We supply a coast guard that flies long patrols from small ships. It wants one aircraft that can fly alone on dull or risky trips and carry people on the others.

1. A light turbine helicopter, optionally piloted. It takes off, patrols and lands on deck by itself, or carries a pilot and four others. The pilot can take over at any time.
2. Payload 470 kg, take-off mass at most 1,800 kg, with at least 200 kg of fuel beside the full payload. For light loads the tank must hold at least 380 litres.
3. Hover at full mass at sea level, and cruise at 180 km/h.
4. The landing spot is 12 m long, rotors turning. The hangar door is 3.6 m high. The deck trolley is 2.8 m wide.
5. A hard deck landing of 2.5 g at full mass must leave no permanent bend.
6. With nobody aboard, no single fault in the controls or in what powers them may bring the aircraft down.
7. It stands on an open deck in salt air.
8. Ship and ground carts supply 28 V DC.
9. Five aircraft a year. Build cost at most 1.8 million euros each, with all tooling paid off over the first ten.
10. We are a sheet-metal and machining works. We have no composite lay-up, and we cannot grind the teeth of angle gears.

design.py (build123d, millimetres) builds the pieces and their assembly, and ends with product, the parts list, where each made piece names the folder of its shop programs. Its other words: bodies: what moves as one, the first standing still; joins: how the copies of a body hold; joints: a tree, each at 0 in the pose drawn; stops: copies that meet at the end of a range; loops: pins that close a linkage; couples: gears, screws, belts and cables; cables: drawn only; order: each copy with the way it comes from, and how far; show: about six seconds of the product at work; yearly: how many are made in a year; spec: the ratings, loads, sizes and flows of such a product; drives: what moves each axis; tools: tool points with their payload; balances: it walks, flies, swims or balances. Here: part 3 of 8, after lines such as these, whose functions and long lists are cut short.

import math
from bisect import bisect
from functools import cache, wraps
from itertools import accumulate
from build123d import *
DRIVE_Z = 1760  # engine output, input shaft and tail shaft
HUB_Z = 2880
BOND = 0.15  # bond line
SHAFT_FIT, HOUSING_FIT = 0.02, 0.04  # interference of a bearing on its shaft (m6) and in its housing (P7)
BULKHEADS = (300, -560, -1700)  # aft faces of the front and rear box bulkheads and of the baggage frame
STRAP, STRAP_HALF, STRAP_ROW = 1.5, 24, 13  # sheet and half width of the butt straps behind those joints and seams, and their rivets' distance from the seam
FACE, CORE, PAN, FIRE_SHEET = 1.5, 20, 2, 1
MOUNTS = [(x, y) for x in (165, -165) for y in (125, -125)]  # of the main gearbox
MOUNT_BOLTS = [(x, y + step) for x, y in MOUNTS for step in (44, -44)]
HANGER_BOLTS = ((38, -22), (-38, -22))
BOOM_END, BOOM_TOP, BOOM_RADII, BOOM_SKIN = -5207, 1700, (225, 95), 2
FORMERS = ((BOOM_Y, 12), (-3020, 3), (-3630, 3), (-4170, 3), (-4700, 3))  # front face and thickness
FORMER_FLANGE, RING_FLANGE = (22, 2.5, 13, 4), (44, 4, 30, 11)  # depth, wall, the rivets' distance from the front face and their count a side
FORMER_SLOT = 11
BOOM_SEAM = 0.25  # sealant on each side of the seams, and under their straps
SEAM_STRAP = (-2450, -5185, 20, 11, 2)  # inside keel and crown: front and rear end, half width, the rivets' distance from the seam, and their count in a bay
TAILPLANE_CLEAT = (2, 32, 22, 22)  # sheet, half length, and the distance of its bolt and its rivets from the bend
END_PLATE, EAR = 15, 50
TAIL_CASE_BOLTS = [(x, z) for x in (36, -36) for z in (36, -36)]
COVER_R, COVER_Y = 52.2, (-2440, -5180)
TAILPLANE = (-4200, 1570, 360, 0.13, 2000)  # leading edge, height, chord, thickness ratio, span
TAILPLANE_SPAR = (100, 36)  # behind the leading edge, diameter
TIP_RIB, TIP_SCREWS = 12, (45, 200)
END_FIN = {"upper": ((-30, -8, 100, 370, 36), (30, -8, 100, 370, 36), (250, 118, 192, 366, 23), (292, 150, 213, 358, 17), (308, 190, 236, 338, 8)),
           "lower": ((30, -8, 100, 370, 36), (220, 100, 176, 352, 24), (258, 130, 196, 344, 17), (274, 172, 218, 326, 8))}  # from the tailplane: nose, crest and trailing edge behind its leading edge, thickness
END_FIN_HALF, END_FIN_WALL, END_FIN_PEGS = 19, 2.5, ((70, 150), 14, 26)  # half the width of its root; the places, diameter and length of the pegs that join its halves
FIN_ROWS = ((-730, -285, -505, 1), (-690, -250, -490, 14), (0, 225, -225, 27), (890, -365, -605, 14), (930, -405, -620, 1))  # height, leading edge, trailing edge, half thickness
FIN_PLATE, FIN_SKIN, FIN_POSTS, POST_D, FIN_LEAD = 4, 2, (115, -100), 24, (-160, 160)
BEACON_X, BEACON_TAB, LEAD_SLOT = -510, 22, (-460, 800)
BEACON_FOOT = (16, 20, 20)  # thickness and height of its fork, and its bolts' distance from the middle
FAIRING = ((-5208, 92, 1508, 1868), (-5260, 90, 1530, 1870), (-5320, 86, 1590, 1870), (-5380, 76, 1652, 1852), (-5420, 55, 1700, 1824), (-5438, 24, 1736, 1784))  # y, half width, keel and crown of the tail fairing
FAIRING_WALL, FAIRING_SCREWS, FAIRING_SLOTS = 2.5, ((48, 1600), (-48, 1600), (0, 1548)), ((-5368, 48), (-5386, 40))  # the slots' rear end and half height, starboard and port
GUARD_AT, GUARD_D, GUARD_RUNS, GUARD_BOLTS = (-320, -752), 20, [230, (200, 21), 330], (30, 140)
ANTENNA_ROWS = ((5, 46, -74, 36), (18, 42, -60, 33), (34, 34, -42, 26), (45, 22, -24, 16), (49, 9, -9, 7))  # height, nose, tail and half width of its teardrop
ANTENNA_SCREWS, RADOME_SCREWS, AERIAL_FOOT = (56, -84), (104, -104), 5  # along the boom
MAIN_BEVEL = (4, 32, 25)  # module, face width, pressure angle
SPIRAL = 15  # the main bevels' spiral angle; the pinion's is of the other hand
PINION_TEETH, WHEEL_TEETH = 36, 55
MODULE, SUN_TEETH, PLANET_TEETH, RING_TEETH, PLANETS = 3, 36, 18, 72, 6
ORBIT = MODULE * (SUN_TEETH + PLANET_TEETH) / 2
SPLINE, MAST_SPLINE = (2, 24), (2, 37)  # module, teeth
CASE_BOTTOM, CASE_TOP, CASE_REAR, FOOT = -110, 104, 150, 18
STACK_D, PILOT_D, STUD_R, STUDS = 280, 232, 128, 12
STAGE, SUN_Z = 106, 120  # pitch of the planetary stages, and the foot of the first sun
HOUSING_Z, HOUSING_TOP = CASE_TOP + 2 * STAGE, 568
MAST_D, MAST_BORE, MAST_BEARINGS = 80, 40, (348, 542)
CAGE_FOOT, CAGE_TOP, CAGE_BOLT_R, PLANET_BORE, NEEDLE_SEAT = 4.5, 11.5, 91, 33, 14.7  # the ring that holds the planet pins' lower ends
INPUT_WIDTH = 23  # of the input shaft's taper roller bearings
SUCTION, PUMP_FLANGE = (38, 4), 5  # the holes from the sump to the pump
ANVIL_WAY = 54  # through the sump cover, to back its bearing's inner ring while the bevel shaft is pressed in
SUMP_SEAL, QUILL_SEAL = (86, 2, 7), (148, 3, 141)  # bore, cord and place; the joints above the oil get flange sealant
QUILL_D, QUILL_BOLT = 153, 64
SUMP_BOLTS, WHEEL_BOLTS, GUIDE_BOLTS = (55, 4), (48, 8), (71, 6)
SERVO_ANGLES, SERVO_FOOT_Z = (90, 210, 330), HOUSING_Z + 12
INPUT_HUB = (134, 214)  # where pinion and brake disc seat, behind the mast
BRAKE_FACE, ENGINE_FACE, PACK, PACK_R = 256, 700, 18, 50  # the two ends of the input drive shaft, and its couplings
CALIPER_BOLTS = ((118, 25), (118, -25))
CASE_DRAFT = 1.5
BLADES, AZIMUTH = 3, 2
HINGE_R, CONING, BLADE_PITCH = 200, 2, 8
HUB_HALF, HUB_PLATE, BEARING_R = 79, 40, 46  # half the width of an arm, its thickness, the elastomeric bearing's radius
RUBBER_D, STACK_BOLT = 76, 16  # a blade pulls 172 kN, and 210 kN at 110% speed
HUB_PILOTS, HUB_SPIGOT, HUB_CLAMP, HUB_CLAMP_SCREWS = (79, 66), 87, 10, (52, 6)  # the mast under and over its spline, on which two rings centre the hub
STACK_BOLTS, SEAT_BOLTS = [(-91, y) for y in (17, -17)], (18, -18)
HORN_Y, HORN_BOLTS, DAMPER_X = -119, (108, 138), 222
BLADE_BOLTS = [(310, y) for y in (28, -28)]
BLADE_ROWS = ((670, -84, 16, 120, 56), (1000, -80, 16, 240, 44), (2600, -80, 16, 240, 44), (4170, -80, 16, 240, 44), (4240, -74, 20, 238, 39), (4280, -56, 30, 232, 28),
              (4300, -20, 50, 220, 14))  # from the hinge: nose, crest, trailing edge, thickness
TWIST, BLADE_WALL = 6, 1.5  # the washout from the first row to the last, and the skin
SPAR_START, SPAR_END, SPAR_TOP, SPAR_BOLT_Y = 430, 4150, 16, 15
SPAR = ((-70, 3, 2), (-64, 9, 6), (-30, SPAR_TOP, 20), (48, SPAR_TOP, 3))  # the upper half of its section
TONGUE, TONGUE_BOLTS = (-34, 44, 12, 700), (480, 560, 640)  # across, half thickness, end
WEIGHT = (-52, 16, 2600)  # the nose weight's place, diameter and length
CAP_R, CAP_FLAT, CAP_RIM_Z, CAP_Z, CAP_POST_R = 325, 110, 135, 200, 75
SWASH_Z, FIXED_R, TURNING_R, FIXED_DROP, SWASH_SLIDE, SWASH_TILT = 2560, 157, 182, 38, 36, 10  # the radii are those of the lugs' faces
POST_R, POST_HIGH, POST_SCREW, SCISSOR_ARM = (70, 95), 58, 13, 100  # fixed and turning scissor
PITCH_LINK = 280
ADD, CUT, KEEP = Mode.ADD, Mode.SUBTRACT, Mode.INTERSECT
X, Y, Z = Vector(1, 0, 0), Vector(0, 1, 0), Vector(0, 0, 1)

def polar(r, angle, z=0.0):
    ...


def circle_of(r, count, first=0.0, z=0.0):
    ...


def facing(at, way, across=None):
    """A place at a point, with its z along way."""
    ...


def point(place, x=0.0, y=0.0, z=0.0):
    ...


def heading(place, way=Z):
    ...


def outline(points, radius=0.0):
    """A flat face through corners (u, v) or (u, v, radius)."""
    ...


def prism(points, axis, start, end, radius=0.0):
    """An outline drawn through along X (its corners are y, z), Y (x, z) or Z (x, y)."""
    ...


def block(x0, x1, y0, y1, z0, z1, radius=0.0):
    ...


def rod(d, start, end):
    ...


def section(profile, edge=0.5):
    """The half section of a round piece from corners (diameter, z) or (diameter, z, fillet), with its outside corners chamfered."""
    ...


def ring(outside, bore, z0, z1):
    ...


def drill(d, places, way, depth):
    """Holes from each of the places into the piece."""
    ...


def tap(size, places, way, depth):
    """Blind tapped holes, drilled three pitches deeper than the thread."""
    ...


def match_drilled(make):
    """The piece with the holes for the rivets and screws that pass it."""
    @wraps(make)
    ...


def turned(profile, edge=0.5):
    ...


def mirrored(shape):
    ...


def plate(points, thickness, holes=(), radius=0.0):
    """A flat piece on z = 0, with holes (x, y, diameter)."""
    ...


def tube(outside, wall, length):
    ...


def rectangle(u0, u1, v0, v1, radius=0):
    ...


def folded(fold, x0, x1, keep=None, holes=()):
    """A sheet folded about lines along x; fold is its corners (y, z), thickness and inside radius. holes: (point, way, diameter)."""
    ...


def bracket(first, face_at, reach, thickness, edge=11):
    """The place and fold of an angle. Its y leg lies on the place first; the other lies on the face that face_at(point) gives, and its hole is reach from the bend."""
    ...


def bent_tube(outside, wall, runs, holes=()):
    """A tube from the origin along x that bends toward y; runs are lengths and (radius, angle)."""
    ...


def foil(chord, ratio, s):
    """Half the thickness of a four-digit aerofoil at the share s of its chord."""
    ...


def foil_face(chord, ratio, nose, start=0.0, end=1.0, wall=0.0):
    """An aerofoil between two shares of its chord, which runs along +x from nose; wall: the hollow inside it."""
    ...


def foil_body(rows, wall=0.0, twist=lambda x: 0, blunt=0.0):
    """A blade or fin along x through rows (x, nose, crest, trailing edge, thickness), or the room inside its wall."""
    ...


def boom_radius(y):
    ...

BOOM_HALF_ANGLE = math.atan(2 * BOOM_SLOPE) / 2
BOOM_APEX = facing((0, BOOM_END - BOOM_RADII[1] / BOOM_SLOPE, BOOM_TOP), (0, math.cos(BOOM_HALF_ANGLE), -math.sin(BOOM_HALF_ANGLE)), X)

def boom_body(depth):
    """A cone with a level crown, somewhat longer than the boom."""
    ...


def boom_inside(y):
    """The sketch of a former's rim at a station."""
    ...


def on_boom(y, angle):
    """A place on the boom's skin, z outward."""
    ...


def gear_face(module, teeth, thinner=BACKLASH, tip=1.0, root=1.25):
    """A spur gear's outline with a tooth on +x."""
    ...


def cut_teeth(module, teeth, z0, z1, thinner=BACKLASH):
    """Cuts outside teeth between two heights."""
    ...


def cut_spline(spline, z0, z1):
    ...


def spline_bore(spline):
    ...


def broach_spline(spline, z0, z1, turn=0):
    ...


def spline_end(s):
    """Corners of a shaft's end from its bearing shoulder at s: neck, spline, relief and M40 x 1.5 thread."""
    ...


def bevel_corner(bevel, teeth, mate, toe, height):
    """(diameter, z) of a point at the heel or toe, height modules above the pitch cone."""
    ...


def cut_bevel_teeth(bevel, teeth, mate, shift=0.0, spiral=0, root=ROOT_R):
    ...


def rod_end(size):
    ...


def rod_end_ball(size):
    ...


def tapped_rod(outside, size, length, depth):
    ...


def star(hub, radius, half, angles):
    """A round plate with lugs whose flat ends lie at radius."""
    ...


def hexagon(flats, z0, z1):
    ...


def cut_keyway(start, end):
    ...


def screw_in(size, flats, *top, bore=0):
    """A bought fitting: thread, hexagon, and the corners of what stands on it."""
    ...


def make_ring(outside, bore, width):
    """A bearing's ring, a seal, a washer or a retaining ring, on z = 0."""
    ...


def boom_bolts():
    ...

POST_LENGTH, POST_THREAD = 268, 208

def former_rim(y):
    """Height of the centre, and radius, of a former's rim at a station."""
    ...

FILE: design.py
def former(k, top, holes):
    """A machined frame, drawn in x and z, with a flange that follows the skin and an ear that stands through the boom's crown."""
    (y, web_thick), (depth, wall, rivets, _) = FORMERS[k], FORMER_FLANGE if k else RING_FLANGE
    (centre, radius), half = former_rim(y - rivets), SEAM_STRAP[2] + 7
    with BuildPart() as piece:
        for z in (0, web_thick, depth):
            middle, rim = former_rim(y - max(z, web_thick))
            with BuildSketch(Plane.XY.offset(z)), Locations((0, middle)):
                Circle(rim)
        loft(ruled=True)
        extrude(outline(top), web_thick, dir=Z)
        drill(2 * (radius - wall), [(0, centre, web_thick)], Z, depth)
        beside = EAR + FORMER_SLOT
        add(block(-beside, beside, centre, BOOM_TOP + 10, web_thick, depth), mode=CUT)
        slots = [(*sorted((side * EAR, side * beside)), centre + math.sqrt(radius ** 2 - beside ** 2) - FORMER_SLOT, BOOM_TOP + 10) for side in (1, -1)]  # the cutter's way out beside the ear
        slots += [(-half, half, BOOM_TOP - 1.5 - FORMER_SLOT, BOOM_TOP - 1.5), (-half, half, centre - radius - 10, centre - radius + FORMER_SLOT + 2)] * (k > 0)  # for the straps
        add([block(*slot, 0, depth, FORMER_SLOT / 2 - 0.1) for slot in slots], mode=CUT)
        for x, z, d in holes:
            drill(d, [(x, z, 0)], Z, web_thick)
    return piece.part


def strap_body(depth):
    return boom_body(BOOM_SKIN + BOOM_SEAM + depth)


def seam_strap(low, high):
    fore, aft, half, *_ = SEAM_STRAP
    with BuildPart() as strap:
        add(strap_body(0))
        add(strap_body(STRAP), mode=CUT)
        add(block(-half, half, aft, fore, low, high), mode=KEEP)
    return strap.part


@match_drilled
def make_boom_crown_strap():
    return seam_strap(BOOM_TOP - BOOM_RADII[1], 2000)


@match_drilled
def make_boom_keel_strap():
    return seam_strap(1000, BOOM_TOP - BOOM_RADII[1])


def at_boom(p):
    """The place on the boom's skin that lies over a point."""
    q = point(BOOM_APEX.inverse(), *p)
    along = q.Z * math.cos(BOOM_HALF_ANGLE) + math.hypot(q.X, q.Y) * math.sin(BOOM_HALF_ANGLE)
    return on_boom(point(BOOM_APEX).Y + along * math.cos(BOOM_HALF_ANGLE) ** 2, -math.degrees(math.atan2(q.Y, q.X)))


def round_boom(y, angle):
    """A place on the boom's skin at a station."""
    radius = boom_radius(y)
    return at_boom(Vector(radius * math.cos(math.radians(angle)), y, BOOM_TOP - radius + radius * math.sin(math.radians(angle))))


def tailplane_cleat(side):
    """Holds the tailplane's spar to the boom's side."""
    (nose, level, chord, ratio, _), (sheet, _, bolt, rivets) = TAILPLANE, TAILPLANE_CLEAT
    y, top = nose - TAILPLANE_SPAR[0], lambda back: foil(chord, ratio, (TAILPLANE_SPAR[0] + back) / chord)
    seat = facing((side * (boom_radius(y) - 3 + bolt), y, level + top(0) + 0.05), (0, top(0.5) - top(-0.5), 1))
    return seat, *bracket(seat, at_boom, (rivets,), sheet)


@match_drilled
def make_tailplane_cleat():
    return folded(tailplane_cleat(1)[2], -TAILPLANE_CLEAT[1], TAILPLANE_CLEAT[1])


def hanger_former(k, holes=()):
    y = FORMERS[k][0]
    low, high, radius = BOOM_TOP - 40, DRIVE_Z - 10, boom_radius(y)
    ear = [(-EAR, low), (EAR, low), (EAR, high, 4), (21, high), (21, DRIVE_Z - 23, 12), (-21, DRIVE_Z - 23, 12), (-21, high), (-EAR, high, 4)]
    return former(k, ear, [(0, BOOM_TOP - radius, round(1.3 * radius)), *((x, DRIVE_Z + z, 6.6) for x, z in HANGER_BOLTS), *holes])


@match_drilled
def make_boom_ring():
    return hanger_former(0, [(x, z, 8) for x, z in boom_bolts()])


@match_drilled
def make_boom_former_a():
    return hanger_former(1)


@match_drilled
def make_boom_former_b():
    return hanger_former(2)


@match_drilled
def make_boom_former_c():
    return hanger_former(3)


@match_drilled
def make_boom_former_d():
    return hanger_former(4)


@match_drilled
def make_boom_end_plate():
    centre = BOOM_TOP - BOOM_RADII[1]
    with BuildPart() as end:
        with BuildSketch():
            boom_inside(BOOM_END)
            add(outline([(-EAR, centre), (EAR, centre), (EAR, DRIVE_Z + EAR, 14), (-EAR, DRIVE_Z + EAR, 14)]))
        extrude(amount=END_PLATE)
        drill(78.4, [(0, DRIVE_Z, 0)], Z, END_PLATE)
        drill(9, [(x, DRIVE_Z + z, 0) for x, z in TAIL_CASE_BOLTS], Z, END_PLATE)
        drill(40, [(0, centre, 0)], Z, END_PLATE)
    return end.part


COVER_FOLD = ([(COVER_R + 1, -70), (COVER_R + 1, COVER_R + 1), (-COVER_R - 1, COVER_R + 1), (-COVER_R - 1, -70)], 1, COVER_R - 2)
HANGER = 18  # its thickness
HANGER_Y = [BULKHEADS[2] - FIRE_SHEET] + [y - thickness for y, thickness in FORMERS]  # front faces
COVER_SCREW_Z = -8


def make_shaft_cover():
    """Drawn with x forward along the tail shaft."""
    fore, aft = COVER_Y
    side = prism([(aft, -70), (fore, -64), (fore, 80), (aft, 80)], "Y", -80, 80)
    return folded(COVER_FOLD, aft, fore, side, [((y - HANGER / 2, s * COVER_R, COVER_SCREW_Z), Y, 5.5) for y in HANGER_Y[2:] for s in (1, -1)])


@match_drilled
def make_tailplane():
    _, _, chord, ratio, span = TAILPLANE
    with BuildPart() as wing:
        extrude(foil_face(chord, ratio, 0), span, dir=Z)
        for start, end in ((0.025, 0.215), (0.34, 0.6), (0.61, 0.9)):
            extrude(foil_face(chord, ratio, 0, start, end, 3), span, dir=Z, mode=CUT)
        drill(TAILPLANE_SPAR[1] + 0.3, [(TAILPLANE_SPAR[0], 0, 0)], Z, span)
        drill(12, [(TAILPLANE_SPAR[0], 0, span / 2)], -Y, 30)
    return wing.part


@match_drilled
def make_tailplane_spar():
    with BuildPart() as spar:
        add(tube(TAILPLANE_SPAR[1], 3, TAILPLANE[4]))
        drill(12, [(0, 0, TAILPLANE[4] / 2)], -Y, 30)
    return spar.part


def make_tailplane_rib():
    with BuildPart() as rib:
        extrude(foil_face(*TAILPLANE[2:4], 0), TIP_RIB, dir=Z)
        drill(8, [(x, 0, 0) for x in TIP_SCREWS], Z, TIP_RIB)
        drill(12, [(TAILPLANE_SPAR[0], 0, 0)], Z, TIP_RIB)
    return rib.part


def end_fin_half(rows):
    add(foil_body(rows))
    add(foil_body([(rows[1 if rows[0][0] < 0 else 0][0] + 2, *rows[0][1:]), rows[-3]], END_FIN_WALL), mode=CUT)


def make_end_fin():
    """The upper end plate, with a root that carries on the tailplane's section; drawn with x up and y aft."""
    (pegs, d, _), half = END_FIN_PEGS, END_FIN_HALF
    with BuildPart() as fin:
        end_fin_half(END_FIN["upper"])
        extrude(Pos(0, 0, -half) * Rot(0, 0, 90) * foil_face(*TAILPLANE[2:4], 0), 2 * half, dir=Z)
        drill(d + 0.3, [(-30, y, 0) for y in pegs], X, 70)
        drill(8.6, [(0, y, -half) for y in TIP_SCREWS], Z, 2 * half)
        drill(12.6, [(0, TAILPLANE_SPAR[0], -half)], Z, 2 * half)
    return fin.part


def make_lower_end_fin():
    (pegs, d, length), root = END_FIN_PEGS, END_FIN["lower"][0][0]
    with BuildPart() as fin:
        end_fin_half(END_FIN["lower"])
        add([rod(d, (root, y, 0), (root - length, y, 0)) for y in pegs])
        drill(d - 6, [(root - length, y, 0) for y in pegs], X, length + 10)
    return fin.part


def fin_body(drop=0.0):
    """One side of the fin, from its middle plane."""
    def rib(height, front, rear, half):
        chord = front - rear
        curve = Edge.make_bezier(*[(front - chord * s - drop * back, height, 2.05 * half * h - drop) for s, h, back in ((0, 0, 0.4), (0.13, 0.75, 0), (0.4, 0.53, 0), (1, 0, 0))])
        return Wire([curve, Edge.make_line(curve @ 1, (rear, height, -9)), Edge.make_line((rear, height, -9), (front, height, -9)), Edge.make_line((front, height, -9), curve @ 0)])

    return Solid.make_loft([rib(*r) for r in FIN_ROWS], ruled=True)


def fin_skin(hole, lead=()):
    with BuildPart() as skin:
        add(fin_body())
        add(block(-900, 900, -900, 1100, FIN_PLATE / 2 + BOND, 60), mode=KEEP)
        add(fin_body(FIN_SKIN), mode=CUT)
        drill(hole, [(x, 0, 0) for x in FIN_POSTS], Z, 60)
        drill(10, lead, Z, 60)
    return skin.part


def make_fin_skin_right():
    return fin_skin(POST_D + 1, [(*FIN_LEAD, 0)])


def make_fin_skin_left():
    return mirrored(fin_skin(20))


@match_drilled
def make_fin_plate():
    _, low, root, high, top = FIN_ROWS
    tab = top[0] + BEACON_TAB
    edge = [(root[1], 0, 60), (high[1], high[0], 60), (top[1], top[0]), (BEACON_X + 40, top[0]), (BEACON_X + 40, tab), (BEACON_X - 40, tab), (BEACON_X - 40, top[0]), (top[2], top[0], 10),
            (root[2], 0, 60), (-520, GUARD_AT[1] - 16, 10), (-305, GUARD_AT[1] - 16, 10), (low[1], low[0], 60)]
    windows = [(-105, 220, 200), (-230, 430, 170), (-345, 620, 140), (-445, 780, 100), (-115, -210, 190), (-225, -410, 160), (-315, -580, 120)]
    with BuildPart() as piece:
        add(plate(edge, FIN_PLATE, windows + [(x, 0, 11) for x in FIN_POSTS] + [(GUARD_AT[0] - s, GUARD_AT[1], 6.6) for s in GUARD_BOLTS]))
        add(prism([(LEAD_SLOT[0] - 4, LEAD_SLOT[1]), (LEAD_SLOT[0] + 4, LEAD_SLOT[1]), (BEACON_X + 4, tab), (BEACON_X - 4, tab)], "Z", 0, FIN_PLATE), mode=CUT)  # the beacon's lead
    return piece.part


def make_fin_post():
    """Screws into its saddle on the boom's starboard side."""
    return turned([(0, POST_LENGTH), (0, 29.5), (8.5, 29.5), (8.5, 25), (10, 25), (10, 0), (POST_D, 0), (POST_D, POST_LENGTH - 2), (POST_D - 4, POST_LENGTH)], 0)


def make_tail_guard():
    return bent_tube(GUARD_D, 2, GUARD_RUNS, [((s, 0, 0), Z, 6.6) for s in GUARD_BOLTS])


def make_guard_plug():
    return turned([(0, -3), (GUARD_D - 2, -3), (GUARD_D, 0), (GUARD_D - 4.1, 0), (GUARD_D - 4.1, 12), (0, 12)], 0)


def make_guard_shoe():
    return turned([(0, 70), (26, 70), (42, 55), (42, 15), (30, 0), (GUARD_D + 0.2, 0), (GUARD_D + 0.2, 35), (0, 35)])


@match_drilled
def make_beacon():
    thick, high, _ = BEACON_FOOT
    with BuildPart() as lamp:
        add(block(-28, 28, -thick / 2, thick / 2, 0, high + 1, 2))
        revolve(section([(0, high), (52, high), (56, 26), (56, 34), (50, 34), (46, 80), (30, 94), (0, 98)], 0), Axis.Z)
        add(block(-40, 40, -FIN_PLATE / 2 - 0.05, FIN_PLATE / 2 + 0.05, 0, high), mode=CUT)
    return lamp.part


def fairing_body(wall=0.0):
    def rib(y, half, keel, crown):
        middle, high = (keel + crown) / 2, (crown - keel) / 2 - wall
        full = lambda v: math.copysign(abs(v) ** 0.72, v)
        return Wire(Edge.make_spline([((half - wall) * full(p.Y), y, middle - high * full(p.X)) for p in circle_of(1, 12)], periodic=True, parameters=list(range(13))))
    return Solid.make_loft([rib(y + wall * (k == len(FAIRING) - 1) + bool(wall) * (k == 0), *sizes) for k, (y, *sizes) in enumerate(FAIRING)])


def make_tail_fairing():
    """Rounds off the boom's end and the tail gearbox, and slides on from behind."""
    tip = FAIRING[-1][0]
    with BuildPart() as fairing:
        add(fairing_body())
        add(fairing_body(FAIRING_WALL).cut(*[rod(20, (x, BOOM_END + 5, z), (x, tip, z)) for x, z in FAIRING_SCREWS]), mode=CUT)
        add([rod(19, (x, BOOM_END, z), (x, BOOM_END - 3, z)) for x, z in FAIRING_SCREWS])
        drill(14, [(x, BOOM_END - 6, z) for x, z in FAIRING_SCREWS], -Y, 300)
        drill(6.6, [(x, BOOM_END, z) for x, z in FAIRING_SCREWS], -Y, 6)
        for side, (end, half) in zip((1, -1), FAIRING_SLOTS):
            add(prism(rectangle(end, BOOM_END + 100, DRIVE_Z - half, DRIVE_Z + half, half - 1 if side > 0 else 12), "X", *sorted((side * 40, side * 150))), mode=CUT)
        drill(10.4, [(0, tip, DRIVE_Z)], Y, 10)
    return fairing.part


def make_tail_light():
    """Its hollow M10 stem takes a nut inside the fairing."""
    return turned([(0, 0), (6, 0), (6, -10), (10, -10), (10, 0), (42, 0), (42, 8), (34, 20), (16, 28), (0, 29)], 0)


def make_position_light():
    """Its hollow M12 stem screws into the tailplane's rib."""
    stem = 2 * END_FIN_HALF + TIP_RIB
    return turned([(0, 0), (7, 0), (7, -stem), (12, -stem), (12, 0), (44, 0), (44, 8), (34, 22), (16, 30), (0, 31)], 0)


def aerial_foot(screws, half):
    extrude(outline(rectangle(screws[1] - 10, screws[0] + 10, -half, half, half - 1)), AERIAL_FOOT, dir=Z)
    drill(6.6, [(x, 0, 0) for x in screws], Z, AERIAL_FOOT)


def make_satellite_antenna():
    """A teardrop on a foot with two screws; x points forward."""
    def rib(z, nose, tail, half):
        side = [(nose, 0), (0.72 * nose, 0.7 * half), (0, half), (0.55 * tail, 0.68 * half), (tail, 0)]
        return Wire(Edge.make_spline([(x, y, z) for x, y in side] + [(x, -y, z) for x, y in side[-2:0:-1]], periodic=True, parameters=list(range(9))))
    with BuildPart() as antenna:
        aerial_foot(ANTENNA_SCREWS, ANTENNA_ROWS[0][3] + 2)
        add(Solid.make_loft([rib(*r) for r in ANTENNA_ROWS]))
    return antenna.part


def make_link_radome():
    with BuildPart() as radome:
        aerial_foot(RADOME_SCREWS, 36)
        revolve(section([(0, 0), (70, 0), (70, 20), (180, 40), (180, 170), (150, 205), (80, 222), (0, 226)], 0), Axis.Z)
    return radome.part


# Main gearbox
STUD_PLACES = circle_of(STUD_R, STUDS, 180 / STUDS)
QUILL_BOLTS = [(x, z) for x in (QUILL_BOLT, -QUILL_BOLT) for z in (QUILL_BOLT, -QUILL_BOLT)]


def case_port(angle, z):
    lean = math.tan(math.radians(CASE_DRAFT))
    return facing(polar(125.5 + (CASE_TOP - z) * lean, angle, z), polar(1, angle, lean))


CASE_PORTS = [case_port(0, -10), case_port(180, -10)]
FILLER_PORT, GLASS_PORT, DRAIN_PORT, MESH_PORT = case_port(120, 40), case_port(60, -30), case_port(90, -84), case_port(210, 45)
QUILL_PORT, STAGE_PORT, MAST_PORT = facing((0, 62, 176), Y), facing((-STACK_D / 2, 0, 80), -X), facing((-82, 0, MAST_BEARINGS[1] - 12), -X)  # for oil jets


def seal_groove(d, seal, z):
    """Corners of an O-ring's groove in a spigot, going up: the cord is squeezed by a fifth."""
    cord = seal[1]
    floor, half = round(d - 1.6 * cord, 1), 0.68 * cord
    return [(d, z - half), (floor, z - half), (floor, z + half), (d, z + half)]


def case_casting(stock=0.0):
    """The outside of the gear case, with machining stock on its top, bottom and rear face."""
    low, high = CASE_BOTTOM - stock, CASE_TOP + stock
    lean = lambda z: (CASE_TOP - z) * math.tan(math.radians(CASE_DRAFT))
    cone = lambda r, p: Solid.make_cone(r + lean(low), r + lean(high), high - low, Plane((p.X, p.Y, low)))
    slab = lambda corners, z0, z1: Solid.make_loft([(Pos(0, 0, z) * outline(corners(z))).outer_wire() for z in (z0, z1)], ruled=True)
    with BuildPart() as casting:
        add(cone(125.5, Vector()))
        add([cone(12.5, p) for p in STUD_PLACES if abs(p.X) > 60 or p.Y > 0])
        add(slab(lambda z: rectangle(-86 - lean(z), 86 + lean(z), -CASE_REAR - stock - lean(z) * bool(stock), -70 + lean(z), min(stock, 2)), low, high))
        for x, y in MOUNTS:
            turn, reach = Rot(0, 0, math.degrees(math.atan2(y, x))), math.hypot(x, y)
            add(turn * slab(lambda z: rectangle(100, reach + 22 + lean(z), -24 - lean(z), 24 + lean(z), 18), low, CASE_BOTTOM + FOOT))
            boss = min(STUD_PLACES, key=lambda p: (p - Vector(x, y)).length)
            rib = lambda z: rectangle(0, 58 - (z - CASE_BOTTOM - FOOT) * 0.45, -1.5 - lean(z), 1.5 + lean(z))
            add(facing(boss, Z, Vector(x, y) - boss) * slab(rib, CASE_BOTTOM + FOOT - 2, 20))
    return casting.part


def case_room(stock=0.0):
    """The hollow of the gear case, and the bores that open it."""
    floor, pilot = CASE_BOTTOM + 14, PILOT_D - 2 * stock
    with BuildPart() as room:
        bottom, top = CASE_BOTTOM - 12 * stock, CASE_TOP + 12 * stock
        revolve(section([(0, bottom), (90 - 2 * stock, bottom), (90 - 2 * stock, floor), (230, floor), (242, floor + 6), (235, CASE_TOP - 16), (pilot, CASE_TOP - 14.5 + stock), (pilot, top), (0, top)], 0), Axis.Z)
        add(rod(QUILL_D - 2 * stock, (0, -60, 0), (0, -CASE_REAR - 20 * stock - 1, 0)))
    return room.part


def make_gear_case():
    with BuildPart() as case:
        add(case_casting())
        add(case_room(), mode=CUT)
        tap(10, [p + Z * CASE_TOP for p in STUD_PLACES], -Z, 19)
        tap(10, [(x, -CASE_REAR, z) for x, z in QUILL_BOLTS], Y, 22)
        drill(6, circle_of(*SUMP_BOLTS, 45, CASE_BOTTOM), Z, 15)
        drill(13.5, [(x, y, CASE_BOTTOM) for x, y in MOUNTS], Z, FOOT + 1)
        for d, port in ((12, CASE_PORTS[0]), (12, CASE_PORTS[1]), (16, FILLER_PORT), (16, GLASS_PORT), (12, DRAIN_PORT), (10, MESH_PORT)):
            drill(d, [point(port, z=2)], -heading(port), 14)
    return case.part


def make_sump_cover():
    z, spigot, seat = CASE_BOTTOM, 90 - 0.06, 68 - HOUSING_FIT
    with BuildPart() as cover:
        revolve(section([(ANVIL_WAY, z - 8), (128, z - 8), (128, z), (spigot, z), *seal_groove(spigot, SUMP_SEAL, z + SUMP_SEAL[2]), (spigot, z + 19), (seat, z + 19), (seat, z + 4), (60, z + 4), (60, z), (ANVIL_WAY, z)]), Axis.Z)
        drill(6.6, circle_of(*SUMP_BOLTS, 45, z - 8), Z, 8)
        drill(6, circle_of(*SUCTION, 0, z - 8), Z, 27)
    return cover.part


def make_oil_pump():
    """Its face has an inlet groove under the sump's holes, and a groove for an O-ring; the outlet points to port."""
    inlet, (bore, cord, _) = 2 * SUCTION[0], SUMP_SEAL
    face = [(bore + 2.4 * cord, 0), (bore + 2.4 * cord, -0.8 * cord), (bore - 0.4 * cord, -0.8 * cord), (bore - 0.4 * cord, 0), (inlet + 6, 0), (inlet + 6, -6), (inlet - 7, -6), (inlet - 7, 0)]
    with BuildPart() as pump:
        revolve(section([(0, -22), (84, -22), (96, -8), (96, -PUMP_FLANGE), (128, -PUMP_FLANGE), (128, 0), *face, (19, 0), (19, -2), (50.1, -2), (50.1, -16), (0, -16)], 0), Axis.Z)
        add(rod(15, (-36, 0, -14), (-66, 0, -14)))
        drill(8, [(-66, 0, -14)], X, 42)
        drill(8, [(SUCTION[0] - 2, 0, -3)], -Z, 11)
        drill(7, [(SUCTION[0] - 2, 0, -11)], -X, 13)
        drill(6.6, circle_of(*SUMP_BOLTS, 45, -PUMP_FLANGE), Z, PUMP_FLANGE)
    return pump.part


def make_oil_jet():
    return screw_in(10, 14, (8, 8), (8, 22), bore=2)


def make_filler_plug():
    return screw_in(16, 22, (12, 8), (12, 10), (22, 10), (22, 16))


def make_level_glass():
    return screw_in(16, 22, (16, 8), (12, 10))


def make_drain_plug():
    return screw_in(12, 17)


def make_oil_pump_rotor():
    return make_ring(50, 16, 13.8)


def make_bevel_shaft():
    z, (pump, foot, head) = CASE_BOTTOM, (d + SHAFT_FIT for d in (16, 40, 60))
    with BuildPart() as shaft:
        lower = [(0, z - 22), (pump, z - 22), (pump, z + 4), (foot, z + 4), (foot, z + 19), (48, z + 19), (48, 58), (116, 58), (116, 70), (69.97, 70), (69.97, SUN_Z - 18), (head, SUN_Z - 18), (head, SUN_Z)]
        revolve(section(lower + spline_end(SUN_Z) + [(0, SUN_Z + 53)]), Axis.Z)
        cut_spline(SPLINE, SUN_Z + 17, SUN_Z + 38)
        cut_keyway(SUN_Z + 42, SUN_Z + 53)
        drill(10.5, circle_of(*WHEEL_BOLTS, z=58), Z, 12)
    return shaft.part


def bevel_rim(bevel, teeth, mate, shift=0.0):
    """Corners of a bevel blank: toe root, toe tip, heel tip, heel root."""
    return [bevel_corner(bevel, teeth, mate, toe, h + shift) for toe, h in ((1, -1.7), (1, 0.9), (0, 0.9), (0, -1.7))]


def bevel_wheel_blank():
    return revolve(section([(70, 70), (140, 70), *bevel_rim(MAIN_BEVEL, WHEEL_TEETH, PINION_TEETH), (200, 86), (70, 86)]), Axis.Z)


def make_bevel_wheel():
    blank = bevel_wheel_blank()
    with BuildPart() as wheel:
        add(blank)
        cut_bevel_teeth(MAIN_BEVEL, WHEEL_TEETH, PINION_TEETH, spiral=SPIRAL)
        drill(10, circle_of(*WHEEL_BOLTS, z=70), Z, 16)
    return wheel.part


def bevel_pinion_blank():
    rim, seat, bore = bevel_rim(MAIN_BEVEL, PINION_TEETH, WHEEL_TEETH), INPUT_HUB[0], spline_bore(SPLINE)
    with BuildPart() as blank:
        revolve(section([(bore, seat - 42), (64, seat - 42), (64, rim[0][1]), *rim, (122, 118), (70, 118), (70, seat), (bore, seat)]), Axis.Z)
        add(rod(149, (0, 0, 0), (0, 0, seat)), mode=KEEP)
    return blank.part


def make_bevel_pinion():
    blank, seat = bevel_pinion_blank(), INPUT_HUB[0]
    with BuildPart() as pinion:
        add(blank)
        cut_bevel_teeth(MAIN_BEVEL, PINION_TEETH, WHEEL_TEETH, spiral=-SPIRAL)
        broach_spline(SPLINE, seat - 42, seat)
    return pinion.part


def make_input_shaft():
    half, seat = (INPUT_HUB[1] - INPUT_HUB[0]) / 2, 60 + SHAFT_FIT
    end = [(70, half - INPUT_WIDTH), (seat, half - INPUT_WIDTH), (seat, half - 0.5), (42, half - 0.5)] + spline_end(half)[1:] + [(22, half + 53)]
    with BuildPart() as shaft:
        revolve(section([(d, -z) for d, z in end[::-1]] + end), Axis.Z)
        for side in (1, -1):
            cut_spline(SPLINE, *sorted((side * (half + 17), side * (half + 38))))
            cut_keyway(side * (half + 42), side * (half + 53))
    return shaft.part

def make_input_quill():
    (front, rear), spigot, seat = INPUT_HUB, QUILL_D - 0.06, 95 - HOUSING_FIT
    with BuildPart() as quill:
        outside = [(spigot, 128), *seal_groove(spigot, QUILL_SEAL, QUILL_SEAL[2]), (spigot, CASE_REAR), (206, CASE_REAR), (206, CASE_REAR + 12), (124, CASE_REAR + 12), (112, rear + 14)]
        revolve(section(outside + [(seat, rear + 14), (seat, rear - INPUT_WIDTH), (86, rear - INPUT_WIDTH), (86, front + INPUT_WIDTH), (seat, front + INPUT_WIDTH), (seat, 128)]), Axis.Z)
        drill(11, [(x, z, CASE_REAR) for x, z in QUILL_BOLTS], Z, 12)
        drill(10, [point(QUILL_PORT)], -Y, 22)
    return quill.part


def make_brake_disc():
    """The input flange, and the rotor brake's disc."""
    seat, bore = INPUT_HUB[1], spline_bore(SPLINE)
    with BuildPart() as disc:
        revolve(section([(bore, seat), (70, seat), (70, BRAKE_FACE - 12), (124, BRAKE_FACE - 12), (124, BRAKE_FACE - 10), (190, BRAKE_FACE - 10), (190, BRAKE_FACE - 4), (124, BRAKE_FACE - 4), (124, BRAKE_FACE), (bore, BRAKE_FACE)]), Axis.Z)
        broach_spline(SPLINE, seat, BRAKE_FACE)
        drill(10, circle_of(PACK_R, 2, 90, BRAKE_FACE - 12), Z, 12)
    return disc.part


def make_caliper_bracket():
    corners = [(50, 82), (50, 52), (72, 30), (72, -30), (50, -52), (50, -82), (90, -82), (134, -38), (134, 38), (90, 82)]
    return plate(corners, 8, [(x, z, 11) for x, z in QUILL_BOLTS if x > 0] + [(x, z, 8) for x, z in CALIPER_BOLTS], 6)


def make_brake_caliper():
    foot, disc = CASE_REAR + 20, BRAKE_FACE - 7
    with BuildPart() as caliper:
        add(block(106, 130, -36, 36, foot, foot + 12, 6))
        add(block(100, 128, -16, 16, foot + 12, disc - 20, 6))
        add(block(68, 128, -16, 16, disc - 26, disc + 26, 10))
        add(rod(44, (90, 0, disc - 36), (90, 0, disc + 26)) & block(68, 130, -30, 30, 0, 400))
        add(block(60, 97, -40, 40, disc - 3.3, disc + 3.3), mode=CUT)
        drill(9, [(x, z, foot) for x, z in CALIPER_BOLTS], Z, 12)
    return caliper.part


def make_bearing_wall():
    """Carries the shaft under a planetary stage; heights from the foot of its sun."""
    pilot, seat = PILOT_D - 0.12, 95 - HOUSING_FIT
    with BuildPart() as wall:
        outside = [(112, -24), (112, -20), (pilot, -20), (pilot, -16), (STACK_D, -16), (STACK_D, 2), (pilot, 2), (pilot, 6)]
        revolve(section(outside + [(212, 6), (212, 3), (86, 3), (86, 0), (seat, 0), (seat, -18), (98.5, -18), (98.5, -21.15), (seat, -21.15), (seat, -24)]), Axis.Z)
        drill(11, [p - Z * 16 for p in STUD_PLACES], Z, 18)
        drill(25, circle_of(86, 12, z=-20), Z, 26)
    return wall.part


RING_BORE = MODULE * RING_TEETH - 5


def ring_teeth():
    return Rot(0, 0, 180 / RING_TEETH) * gear_face(MODULE, RING_TEETH, -0.1, 1.25, 0.9)


def make_ring_gear():
    with BuildPart() as gear:
        revolve(section([(PILOT_D, 2), (STACK_D, 2), (STACK_D, STAGE - 16), (PILOT_D, STAGE - 16), (PILOT_D, 54), (RING_BORE, 54), (RING_BORE, 12), (PILOT_D, 12)]), Axis.Z)
        extrude(Pos(0, 0, 12) * ring_teeth(), 42, dir=Z, mode=CUT)
        drill(11, STUD_PLACES, Z, STAGE)
        drill(10, [point(STAGE_PORT)], X, 26)
    return gear.part


def make_sun_gear():
    bore, tip = spline_bore(SPLINE), MODULE * (SUN_TEETH + 2)
    with BuildPart() as sun:
        revolve(section([(bore, 0), (70, 0), (70, 12), (tip, 12), (tip, 52), (74, 52), (74, 42), (bore, 42)]), Axis.Z)
        cut_teeth(MODULE, SUN_TEETH, 12, 52)
        broach_spline(SPLINE, 0, 42)
    return sun.part


def make_planet_gear():
    with BuildPart() as planet:
        revolve(section(ring(MODULE * (PLANET_TEETH + 2), PLANET_BORE, 12.8, 54.8)), Axis.Z)
        cut_teeth(MODULE, PLANET_TEETH, 12.8, 54.8)
    return planet.part


def make_planet_pin():
    """Pressed into the carrier; the cage holds its lower end and traps its collar, on which the planet and its needles run."""
    return turned([(0, CAGE_FOOT), (20, CAGE_FOOT), (20, CAGE_TOP), (38, CAGE_TOP), (38, 12.7), (31, 12.7), (31, NEEDLE_SEAT), (25, NEEDLE_SEAT), (25, 73), (0, 73)])


def make_needle_bearing():
    return make_ring(PLANET_BORE - 0.02, 25.02, 20)


CAGE_BOLTS = circle_of(CAGE_BOLT_R, PLANETS, 180 / PLANETS)


def make_planet_cage():
    """A ring under the planets, with a post between each two of them that is bolted to the carrier."""
    with BuildPart() as cage:
        revolve(section(ring(204, 120, CAGE_FOOT, CAGE_TOP), 0), Axis.Z)
        with BuildSketch(Plane.XY.offset(CAGE_TOP)) as posts:
            Circle(101)
            Circle(72, mode=CUT)
            with PolarLocations(ORBIT, PLANETS):
                Circle(MODULE * (PLANET_TEETH + 2) / 2 + 2, mode=CUT)
            fillet(posts.vertices(), 2)
        extrude(amount=55 - CAGE_TOP)
        drill(20.02, circle_of(ORBIT, PLANETS, z=CAGE_FOOT), Z, CAGE_TOP - CAGE_FOOT)
        tap(10, [p + Z * 55 for p in CAGE_BOLTS], -Z, 20)
        drill(8.5, CAGE_BOLTS, Z, 55)
    return cage.part


def carrier(hub):
    """A planet carrier's plate under the corners of its hub."""
    revolve(section(hub[:1] + [(204, 55), (204, 73)] + hub[1:]), Axis.Z)
    drill(24.96, circle_of(ORBIT, PLANETS, z=55), Z, 18)
    drill(10.5, [p + Z * 55 for p in CAGE_BOLTS], Z, 18)
    drill(10, circle_of(63, PLANETS, 180 / PLANETS, 55), Z, 18)  # oil falls through these on to the sun


def make_first_carrier():
    with BuildPart() as piece:
        carrier([(0, 55), (70, 73), (70, STAGE - 18), (60 + SHAFT_FIT, STAGE - 18), (60 + SHAFT_FIT, STAGE), *spline_end(STAGE), (0, STAGE + 53)])
        cut_spline(SPLINE, STAGE + 17, STAGE + 38)
        cut_keyway(STAGE + 42, STAGE + 53)
    return piece.part


def make_mast_carrier():
    top, bore = MAST_BEARINGS[0] - SUN_Z - STAGE, spline_bore(MAST_SPLINE)
    with BuildPart() as piece:
        carrier([(96, 55), (112, 73), (112, 80), (100, 86), (100, top - 8), (92, top - 8), (92, top), (80, top), (bore, top - 4.6), (bore, 70), (96, 70)])
        broach_spline(MAST_SPLINE, 70, top)
    return piece.part


MAST_NUT_Z = SUN_Z + STAGE + 70
HUB_SEAT = HUB_Z - DRIVE_Z - 50
HUB_SPLINE, HUB_NUT_Z = (HUB_SEAT + 18, HUB_SEAT + 71), HUB_SEAT + 75 + HUB_CLAMP
MAST_ENDS = (MAST_NUT_Z - 16, HUB_NUT_Z + 18)


def make_mast():
    (lower, upper), (foot, head), (under, over) = MAST_BEARINGS, MAST_ENDS, HUB_PILOTS
    seat, nut = MAST_D + SHAFT_FIT, MAST_NUT_Z
    outside = [(65, foot), (65, nut), (61, nut), (61, nut + 5), (78, nut + 5), (78, lower - 18), (68, lower - 18), (68, lower + 0.5, 5), (seat, lower + 0.5), (seat, lower + 22), (88, lower + 22), (88, upper),
               (seat, upper), (seat, upper + 40), (under, upper + 43), (under, HUB_SEAT), (68, HUB_SEAT, 5), (68, HUB_SPLINE[0]), (78, HUB_SPLINE[0]), (78, HUB_SPLINE[1]), (over, HUB_SPLINE[1]),
               (over, HUB_NUT_Z - 4), (61, HUB_NUT_Z - 4), (61, HUB_NUT_Z + 1), (65, HUB_NUT_Z + 1), (65, head)]
    with BuildPart() as mast:
        revolve(section(outside + [(MAST_BORE, head), (MAST_BORE, foot)], 0.4), Axis.Z)
        cut_spline(MAST_SPLINE, nut + 5, lower - 18)
        cut_spline(MAST_SPLINE, *HUB_SPLINE)
    return mast.part


def make_mast_housing():
    lower, upper = MAST_BEARINGS
    z, pilot, seat = HOUSING_Z, PILOT_D - 0.12, 125 - HOUSING_FIT
    outside = [(pilot, z - 4), (pilot, z), (STACK_D, z), (STACK_D, z + 24), (196, z + 24), (176, z + 44), (160, HOUSING_TOP)]
    inside = [(seat, HOUSING_TOP), (seat, upper), (116, upper), (116, lower + 22), (seat, lower + 22), (seat, lower), (129, lower), (129, lower - 4.15), (seat, lower - 4.15), (seat, lower - 10), (170, z - 4)]
    with BuildPart() as housing:
        revolve(section(outside + inside), Axis.Z)
        drill(11, [p + Z * z for p in STUD_PLACES], Z, 24)
        tap(8, circle_of(*GUIDE_BOLTS, z=HOUSING_TOP), -Z, 22)
        for angle in SERVO_ANGLES:
            tap(10, [polar(STACK_D / 2, angle, SERVO_FOOT_Z)], polar(-1, angle), 23)
        drill(10, [point(MAST_PORT)], X, 26)
    return housing.part


def make_stack_stud():
    return turned([(0, -270), (10, -270), (10, 0), (0, 0)])


def make_gearbox_mount():
    with BuildPart() as mount:
        add(block(-30, 30, -58, 58, 0, 5, 24))
        revolve(section([(0, 5), (60, 5), (52, 20), (56, 34), (56, 40), (0, 40)], 0), Axis.Z)
        drill(11, [(0, y - MOUNTS[0][1], 0) for _, y in MOUNT_BOLTS[:2]], Z, 5)
        drill(12, [(0, 0, 40)], -Z, 26)
    return mount.part


def make_gearbox_sensor():
    return screw_in(12, 19, (16, 8), (16, 40))


def coupling_pack(outside, bore, width, radius, size):
    with BuildPart() as pack:
        revolve(section(ring(outside, bore, 0, width), 0), Axis.Z)
        drill(size, circle_of(radius, 2), Z, width)
        drill(size + 0.4, circle_of(radius, 2, 90), Z, width)
    return pack.part


def yoke(radius, size, thick, hub, socket, depth):
    """The two-armed end of a drive shaft, with a socket for its tube."""
    reach, half = radius + 1.25 * size, hub / 2
    with BuildPart() as end:
        extrude(outline([(reach, -1.25 * size, size), (reach, 1.25 * size, size), (0, half + 4, half), (-reach, 1.25 * size, size), (-reach, -1.25 * size, size), (0, -half - 4, half)]), thick, dir=Z)
        add(rod(hub, (0, 0, thick), (0, 0, thick + depth)))
        drill(socket, [(0, 0, thick)], Z, depth)
        drill(round(0.6 * socket), [(0, 0, 0)], Z, thick)
        drill(size + 0.4, circle_of(radius, 2), Z, thick)
    return end.part


def make_main_coupling():
    return coupling_pack(124, 64, PACK, PACK_R, 10)


def make_drive_yoke():
    return yoke(PACK_R, 10, 12, 60, 50.1, 20)


def make_drive_tube():
    return tube(50, 4, ENGINE_FACE - BRAKE_FACE - 2 * PACK - 24)


# Rotor head and main blades
ARMS = [360 * k / BLADES for k in range(BLADES)]
SPOKES = [a + 60 for a in ARMS]
HORN_ANGLE = round(math.degrees(math.atan2(HORN_Y - 13, HINGE_R)))
TURNING_LUGS = [a + HORN_ANGLE for a in ARMS] + SPOKES[:1]
FIXED_LUGS = [*SERVO_ANGLES, 270]
DROOP_SCREWS, INNER_SCREWS, OUTER_SCREWS = (50, 3), (80, 6), (114.5, 6)


def post_screws(radius, angle):
    return [point(Rot(0, 0, angle), radius, side * POST_SCREW) for side in (1, -1)]


def make_rotor_hub():
    half, rim = HUB_PLATE / 2, HINGE_R + 32
    corners = [(*tuple(point(Rot(0, 0, a), x, y))[:2], r) for a in ARMS for x, y, r in ((99, -HUB_HALF, 14), (rim, -HUB_HALF, 18), (rim, HUB_HALF, 18), (99, HUB_HALF, 14))]
    with BuildPart() as hub:
        extrude(Pos(0, 0, -half) * outline(corners), HUB_PLATE, dir=Z)
        add(rod(116, (0, 0, -50), (0, 0, 25)))
        for a in ARMS:
            arm = Rot(0, 0, a)
            add(arm * prism([(69.5, -52, 12), (HINGE_R - 12, -52, 6.5), (HINGE_R - 12, 52, 6.5), (69.5, 52, 12)], "Z", -half, half), mode=CUT)
            drill(10.5, [point(arm, rim, y) for y in SEAT_BOLTS], -heading(arm, X), 45)
            drill(10, [point(arm, HINGE_R, HUB_HALF)], -heading(arm, Y), 23)
            drill(8.5, [point(arm, HINGE_R, HUB_HALF)], -heading(arm, Y), 27.5)
        drill(spline_bore(MAST_SPLINE), [(0, 0, -50)], Z, 75)
        broach_spline(MAST_SPLINE, -50, 25, -AZIMUTH)
        drill(HUB_SPIGOT, [(0, 0, -50)], Z, 8.5)
        drill(HUB_SPIGOT, [(0, 0, 25)], -Z, 4.5)
        tap(6, circle_of(*HUB_CLAMP_SCREWS, z=25), -Z, 17)
        drill(9, [polar(CAP_POST_R, a, -half) for a in SPOKES], Z, HUB_PLATE)
        drill(6.6, [p - Z * half for p in post_screws(POST_R[1], SPOKES[0])], Z, HUB_PLATE)
        tap(6, circle_of(*DROOP_SCREWS, z=-50), Z, 12)
    return hub.part


def make_droop_ring():
    """Stops the blades' droop, and centres the hub's foot on the mast."""
    bore, spigot = HUB_PILOTS[0] + 0.04, HUB_SPIGOT - 0.04
    with BuildPart() as stop:
        revolve(section([(bore, -66), (165, -66), (165, -50), (spigot, -50), (spigot, -42), (bore, -42)]), Axis.Z)
        drill(6.6, circle_of(*DROOP_SCREWS, z=-66), Z, 16)
    return stop.part


def make_hub_clamp_ring():
    """Centres the hub's top; the nut clamps it on the end of the mast's spline."""
    bore, spigot, top = HUB_PILOTS[1] + 0.04, HUB_SPIGOT - 0.04, 25 + HUB_CLAMP
    with BuildPart() as piece:
        revolve(section([(bore, 21), (spigot, 21), (spigot, 25), (120, 25), (120, top), (bore, top)]), Axis.Z)
        drill(6.6, circle_of(*HUB_CLAMP_SCREWS, z=25), Z, HUB_CLAMP)
    return piece.part


def make_blade_bearing_seat():
    with BuildPart() as seat:
        Sphere(BEARING_R, rotation=(0, 90, 0))
        add(block(-60, -12, -60, 60, -60, 60), mode=KEEP)
        drill(10, [(-12, y, 0) for y in SEAT_BOLTS], -X, 20)
    return seat.part


def make_blade_bearing_stack():
    with BuildPart() as stack:
        add(block(-106, -76, -30, 30, -52, 52, 10))
        add(rod(RUBBER_D, (-76, 0, 0), (-26, 0, 0)))
        Sphere(BEARING_R + 0.05, rotation=(0, 90, 0), mode=CUT)
        drill(STACK_BOLT, [(x, y, -52) for x, y in STACK_BOLTS], Z, 104)
    return stack.part


def make_blade_grip():
    """A fork round the hub's rim inboard, and round the blade's root outboard."""
    side = [(-112, 68), (85, 68, 30), (160, 36, 30), (352, 36), (352, 20), (268, 20, 8.5), (268, -20, 8.5), (352, -20), (352, -36), (160, -36, 30), (85, -68, 30), (-112, -68), (-112, -52), (60, -52, 14), (60, 52, 14), (-112, 52)]
    plan = [(-112, -35, 24), (240, -35, 20), (268, -55, 20), (352, -55, 26), (352, 55, 26), (268, 55, 20), (240, 35, 20), (-112, 35, 24)]
    with BuildPart() as grip:
        add(prism(side, "Y", -55, 55))
        add(prism(plan, "Z", -68, 68), mode=KEEP)
        drill(STACK_BOLT + 0.05, [(x, y, -68) for x, y in STACK_BOLTS], Z, 136)
        drill(20.05, [(x, y, -36) for x, y in BLADE_BOLTS], Z, 72)
        tap(10, [(x, -35, 0) for x in HORN_BOLTS], Y, 23)
        tap(10, [(DAMPER_X, 35, 0)], -Y, 23)
        drill(36, [(182, -35, 0)], Y, 70)
    return grip.part


def make_pitch_horn():
    corners = [(66, -35, 3), (66, -97, 14), (-15, -97, 6), (-15, HORN_Y, 6), (92, HORN_Y, 34), (92, -55, 6.5), (152, -55, 3), (152, -35, 3)]
    with BuildPart() as horn:
        extrude(Pos(0, 0, -13) * outline(corners), 26, dir=Z)
        drill(10.5, [(x, -35, 0) for x in HORN_BOLTS], -Y, 20)
        drill(10, [(0, HORN_Y, 0)], Y, 22)
    return horn.part


def make_damper_standoff():
    return turned([(10.2, 0), (22, 0), (22, 6), (18, HUB_HALF - 35), (10.2, HUB_HALF - 35)])


def make_damper_case():
    with BuildPart() as case:
        revolve(section([(0, 30), (20, 30), (20, 46), (44, 56), (44, 150), (18.06, 150), (18.06, 110), (0, 110)], 0), Axis.Z)
        drill(10, [(0, 0, 30)], Z, 22)
    return case.part


def make_damper_rod():
    return turned([(0, 52), (10, 52), (10, 30), (18, 30), (18, 97), (0, 97)], 0)


def make_rod_end():
    return rod_end(10)


def make_rod_end_ball():
    return rod_end_ball(10)


def make_pitch_link():
    return tapped_rod(18, 10, PITCH_LINK, 24)


def make_cap_post():
    return tapped_rod(18, 8, CAP_Z - 2 - HUB_PLATE / 2, 20)


def cap_profile():
    """The hub cap's inside, from its flat crown outward: an arc's radius and its sweep."""
    reach, drop = CAP_R - CAP_FLAT, CAP_Z - CAP_RIM_Z
    radius = (reach ** 2 + drop ** 2) / (2 * drop)
    return radius, math.degrees(math.asin(reach / radius))


def make_hub_cap():
    """Drawn crown down, as it is spun."""
    radius, sweep = cap_profile()
    with BuildPart() as cap:
        with BuildSketch(Plane.XZ):
            with BuildLine():
                arcs = [CenterArc((CAP_FLAT, radius), r, -90, sweep) for r in (radius, radius + 2)]
                Polyline((CAP_FLAT, 0), (6, 0), (6, -2), (CAP_FLAT, -2))
                Line(arcs[0] @ 1, arcs[1] @ 1)
            make_face()
        revolve(axis=Axis.Z)
        drill(9, circle_of(CAP_POST_R, BLADES, 60, -2), Z, 2)
    return cap.part


def blade_twist(x):
    return TWIST * ((x - BLADE_ROWS[0][0]) / (BLADE_ROWS[-1][0] - BLADE_ROWS[0][0]) - 0.5)


def blade_body(wall=0.0):
    return foil_body(BLADE_ROWS, wall, blade_twist)


def make_blade_root():
    near, far, half, end = TONGUE
    relief = SPAR_START - 8
    plan = [(277, -55, 26), (346, -55, 40), (SPAR_START, -70), (SPAR_START, near - 13), (relief, near - 13, 6.4), (relief, near, 6.4), (end, near, 8), (end, far, 8), (relief, far, 6.4), (relief, 55), (277, 55, 26)]
    steps = [(277, 19.95), (385, 19.95), (385, 16), (SPAR_START, 16), (SPAR_START, half), (end, half)]
    side = steps + [(x, -z) for x, z in steps[::-1]]
    with BuildPart() as root:
        add(prism(plan, "Z", -20, 20))
        add(prism(side, "Y", -80, 80), mode=KEEP)
        drill(20.05, [(x, y, -20) for x, y in BLADE_BOLTS], Z, 40)
        drill(10.2, [(x, SPAR_BOLT_Y, -20) for x in TONGUE_BOLTS], Z, 40)
    return root.part


def spar_body():
    return prism([*SPAR, *[(y, -z, r) for y, z, r in SPAR[::-1]]], "X", SPAR_START, SPAR_END)


def make_blade_spar():
    near, far, half, _ = TONGUE
    with BuildPart() as spar:
        add(spar_body())
        add(block(SPAR_START, SPAR_END, near - BOND, far + BOND, -half - BOND, half + BOND), mode=CUT)
        drill(WEIGHT[1] + 2 * BOND, [(SPAR_START, WEIGHT[0], 0)], X, SPAR_END)
        drill(10.2, [(x, SPAR_BOLT_Y, -20) for x in TONGUE_BOLTS], Z, 40)
    return spar.part


def moulded_over(outside, *inserts):
    with BuildPart() as piece:
        add(outside)
        for insert in inserts:
            add(insert, mode=CUT)
    return piece.part


@cache
def make_blade_skin():
    """Cured round core and spar in a closed, heated mould."""
    return moulded_over(blade_body(), blade_body(BLADE_WALL), spar_body())


@cache
def make_blade_core():
    """Rigid foam, moulded round the spar."""
    return moulded_over(blade_body(BLADE_WALL), spar_body())


def make_blade_weight():
    return tube(WEIGHT[1], 0, WEIGHT[2])


# Swashplate, drawn about its ball
def make_swash_guide():
    z, centre = HOUSING_TOP, SWASH_Z - DRIVE_Z
    low, high = centre - 42.5 - SWASH_SLIDE, centre + 42.5 + SWASH_SLIDE
    outside = [(124.88, z - 4), (124.88, z), (184, z), (184, z + 16), (108, z + 16), (98, z + 40), (98, low), (89.95, low), (89.95, high), (86.5, high), (86.5, high + 3.15), (89.95, high + 3.15), (89.95, high + 9)]
    with BuildPart() as guide:
        revolve(section(outside + [(82, high + 9), (82, z + 9), (100, z + 9), (100, z - 2), (114, z - 2), (114, z - 4)]), Axis.Z)
        drill(9, circle_of(*GUIDE_BOLTS, z=z), Z, 16)
        drill(6.6, [p + Z * z for p in post_screws(POST_R[0], FIXED_LUGS[3])], Z, 16)
        drill(11, [p + Z * z for p in post_screws(POST_R[0], FIXED_LUGS[3])], Z, 7)
    return guide.part


def make_swash_ball():
    with BuildPart() as ball:
        Sphere(65)
        add(block(-70, 70, -70, 70, -42.5, 42.5), mode=KEEP)
        drill(90, [(0, 0, -50)], Z, 100)
    return ball.part


def make_swash_socket():
    with BuildPart() as socket:
        add(rod(150, (0, 0, -27.5), (0, 0, 27.5)))
        Sphere(65.04, mode=CUT)
    return socket.part


def make_fixed_ring():
    with BuildPart() as piece:
        extrude(Pos(0, 0, -FIXED_DROP - 12) * star(100, FIXED_R, 14, FIXED_LUGS), 24, dir=Z)
        add(rod(180, (0, 0, 12 - FIXED_DROP), (0, 0, 5.5)))
        add(rod(170 + HOUSING_FIT, (0, 0, 5.5), (0, 0, 27.5)))
        drill(150 - 2 * HOUSING_FIT, [(0, 0, -27.5)], Z, 55)
        drill(140, [(0, 0, -60)], Z, 40)
        tap(5, circle_of(*INNER_SCREWS, z=27.5), -Z, 12)
        for a in FIXED_LUGS:
            tap(10, [polar(FIXED_R, a, -FIXED_DROP)], polar(-1, a), 23)
    return piece.part


def make_turning_ring():
    with BuildPart() as piece:
        extrude(Pos(0, 0, -12) * star(126, TURNING_R, 13, TURNING_LUGS), 24, dir=Z)
        add(rod(243, (0, 0, 12), (0, 0, 27.5)))
        drill(215 - 2 * HOUSING_FIT, [(0, 0, 5.5)], Z, 22)
        drill(205, [(0, 0, -12)], Z, 20)
        tap(5, circle_of(*OUTER_SCREWS, z=27.5), -Z, 12)
        for a in TURNING_LUGS:
            tap(10, [polar(TURNING_R, a)], polar(-1, a), 23)
    return piece.part


def clamp_ring(outside, bore, screws):
    with BuildPart() as piece:
        revolve(section(ring(outside, bore, 0, 5), 0), Axis.Z)
        drill(5.5, circle_of(*screws), Z, 5)
    return piece.part


def make_inner_clamp_ring():
    return clamp_ring(180, 140, INNER_SCREWS)


def make_outer_clamp_ring():
    return clamp_ring(243, 205, OUTER_SCREWS)


def make_scissor_post():
    with BuildPart() as post:
        add(block(-11, 11, -21, 21, 0, 18))
        add(prism([(-11, 0), (11, 0), (11, POST_HIGH + 11, 10.9), (-11, POST_HIGH + 11, 10.9)], "Y", -7.95, 7.95))
        drill(8.05, [(0, -10, POST_HIGH)], Y, 20)
        drill(6, post_screws(0, 0), Z, 18)
    return post.part


def make_scissor_arm():
    with BuildPart() as arm:
        add(prism(rectangle(-10, SCISSOR_ARM + 10, -10, 10, 9.9), "Y", -15, 15))
        for x0, x1 in ((-20, 24), (SCISSOR_ARM - 24, SCISSOR_ARM + 20), (33, SCISSOR_ARM - 33)):
            add(block(x0, x1, -8, 8, -10, 10, 4.5), mode=CUT)
        drill(8.05, [(0, -15, 0), (SCISSOR_ARM, -15, 0)], Y, 30)
    return arm.part


def drop_link(length):
    """From the scissor's knee to the rod end on the swashplate."""
    with BuildPart() as link:
        add(prism([(-10, -10, 9.9), (10, -10, 9.9), (10, length - 30), (-10, length - 30)], "Y", -7.95, 7.95))
        drill(8.05, [(0, -10, 0)], Y, 20)
        tap(10, [(0, 0, length - 30)], -Z, 22)
    return link.part


FIXED_PIVOT_Z, TURNING_PIVOT_Z = DRIVE_Z + HOUSING_TOP + 16 + POST_HIGH, HUB_Z - HUB_PLATE / 2 - POST_HIGH


def make_fixed_scissor_link():
    return drop_link(SWASH_Z - FIXED_DROP - FIXED_PIVOT_Z)


def make_turning_scissor_link():
    return drop_link(TURNING_PIVOT_Z - SWASH_Z)


def shoulder_screw(d, length, size, thread_length, head, high):
    with BuildPart() as screw:
        revolve(section([(0, -length - thread_length), (size, -length - thread_length), (size, -length), (d, -length), (d, 0), (head, 0), (head, high), (0, high)], 0), Axis.Z)
        add(hexagon(d / 2, 0.4 * high, high), mode=CUT)
    return screw.part
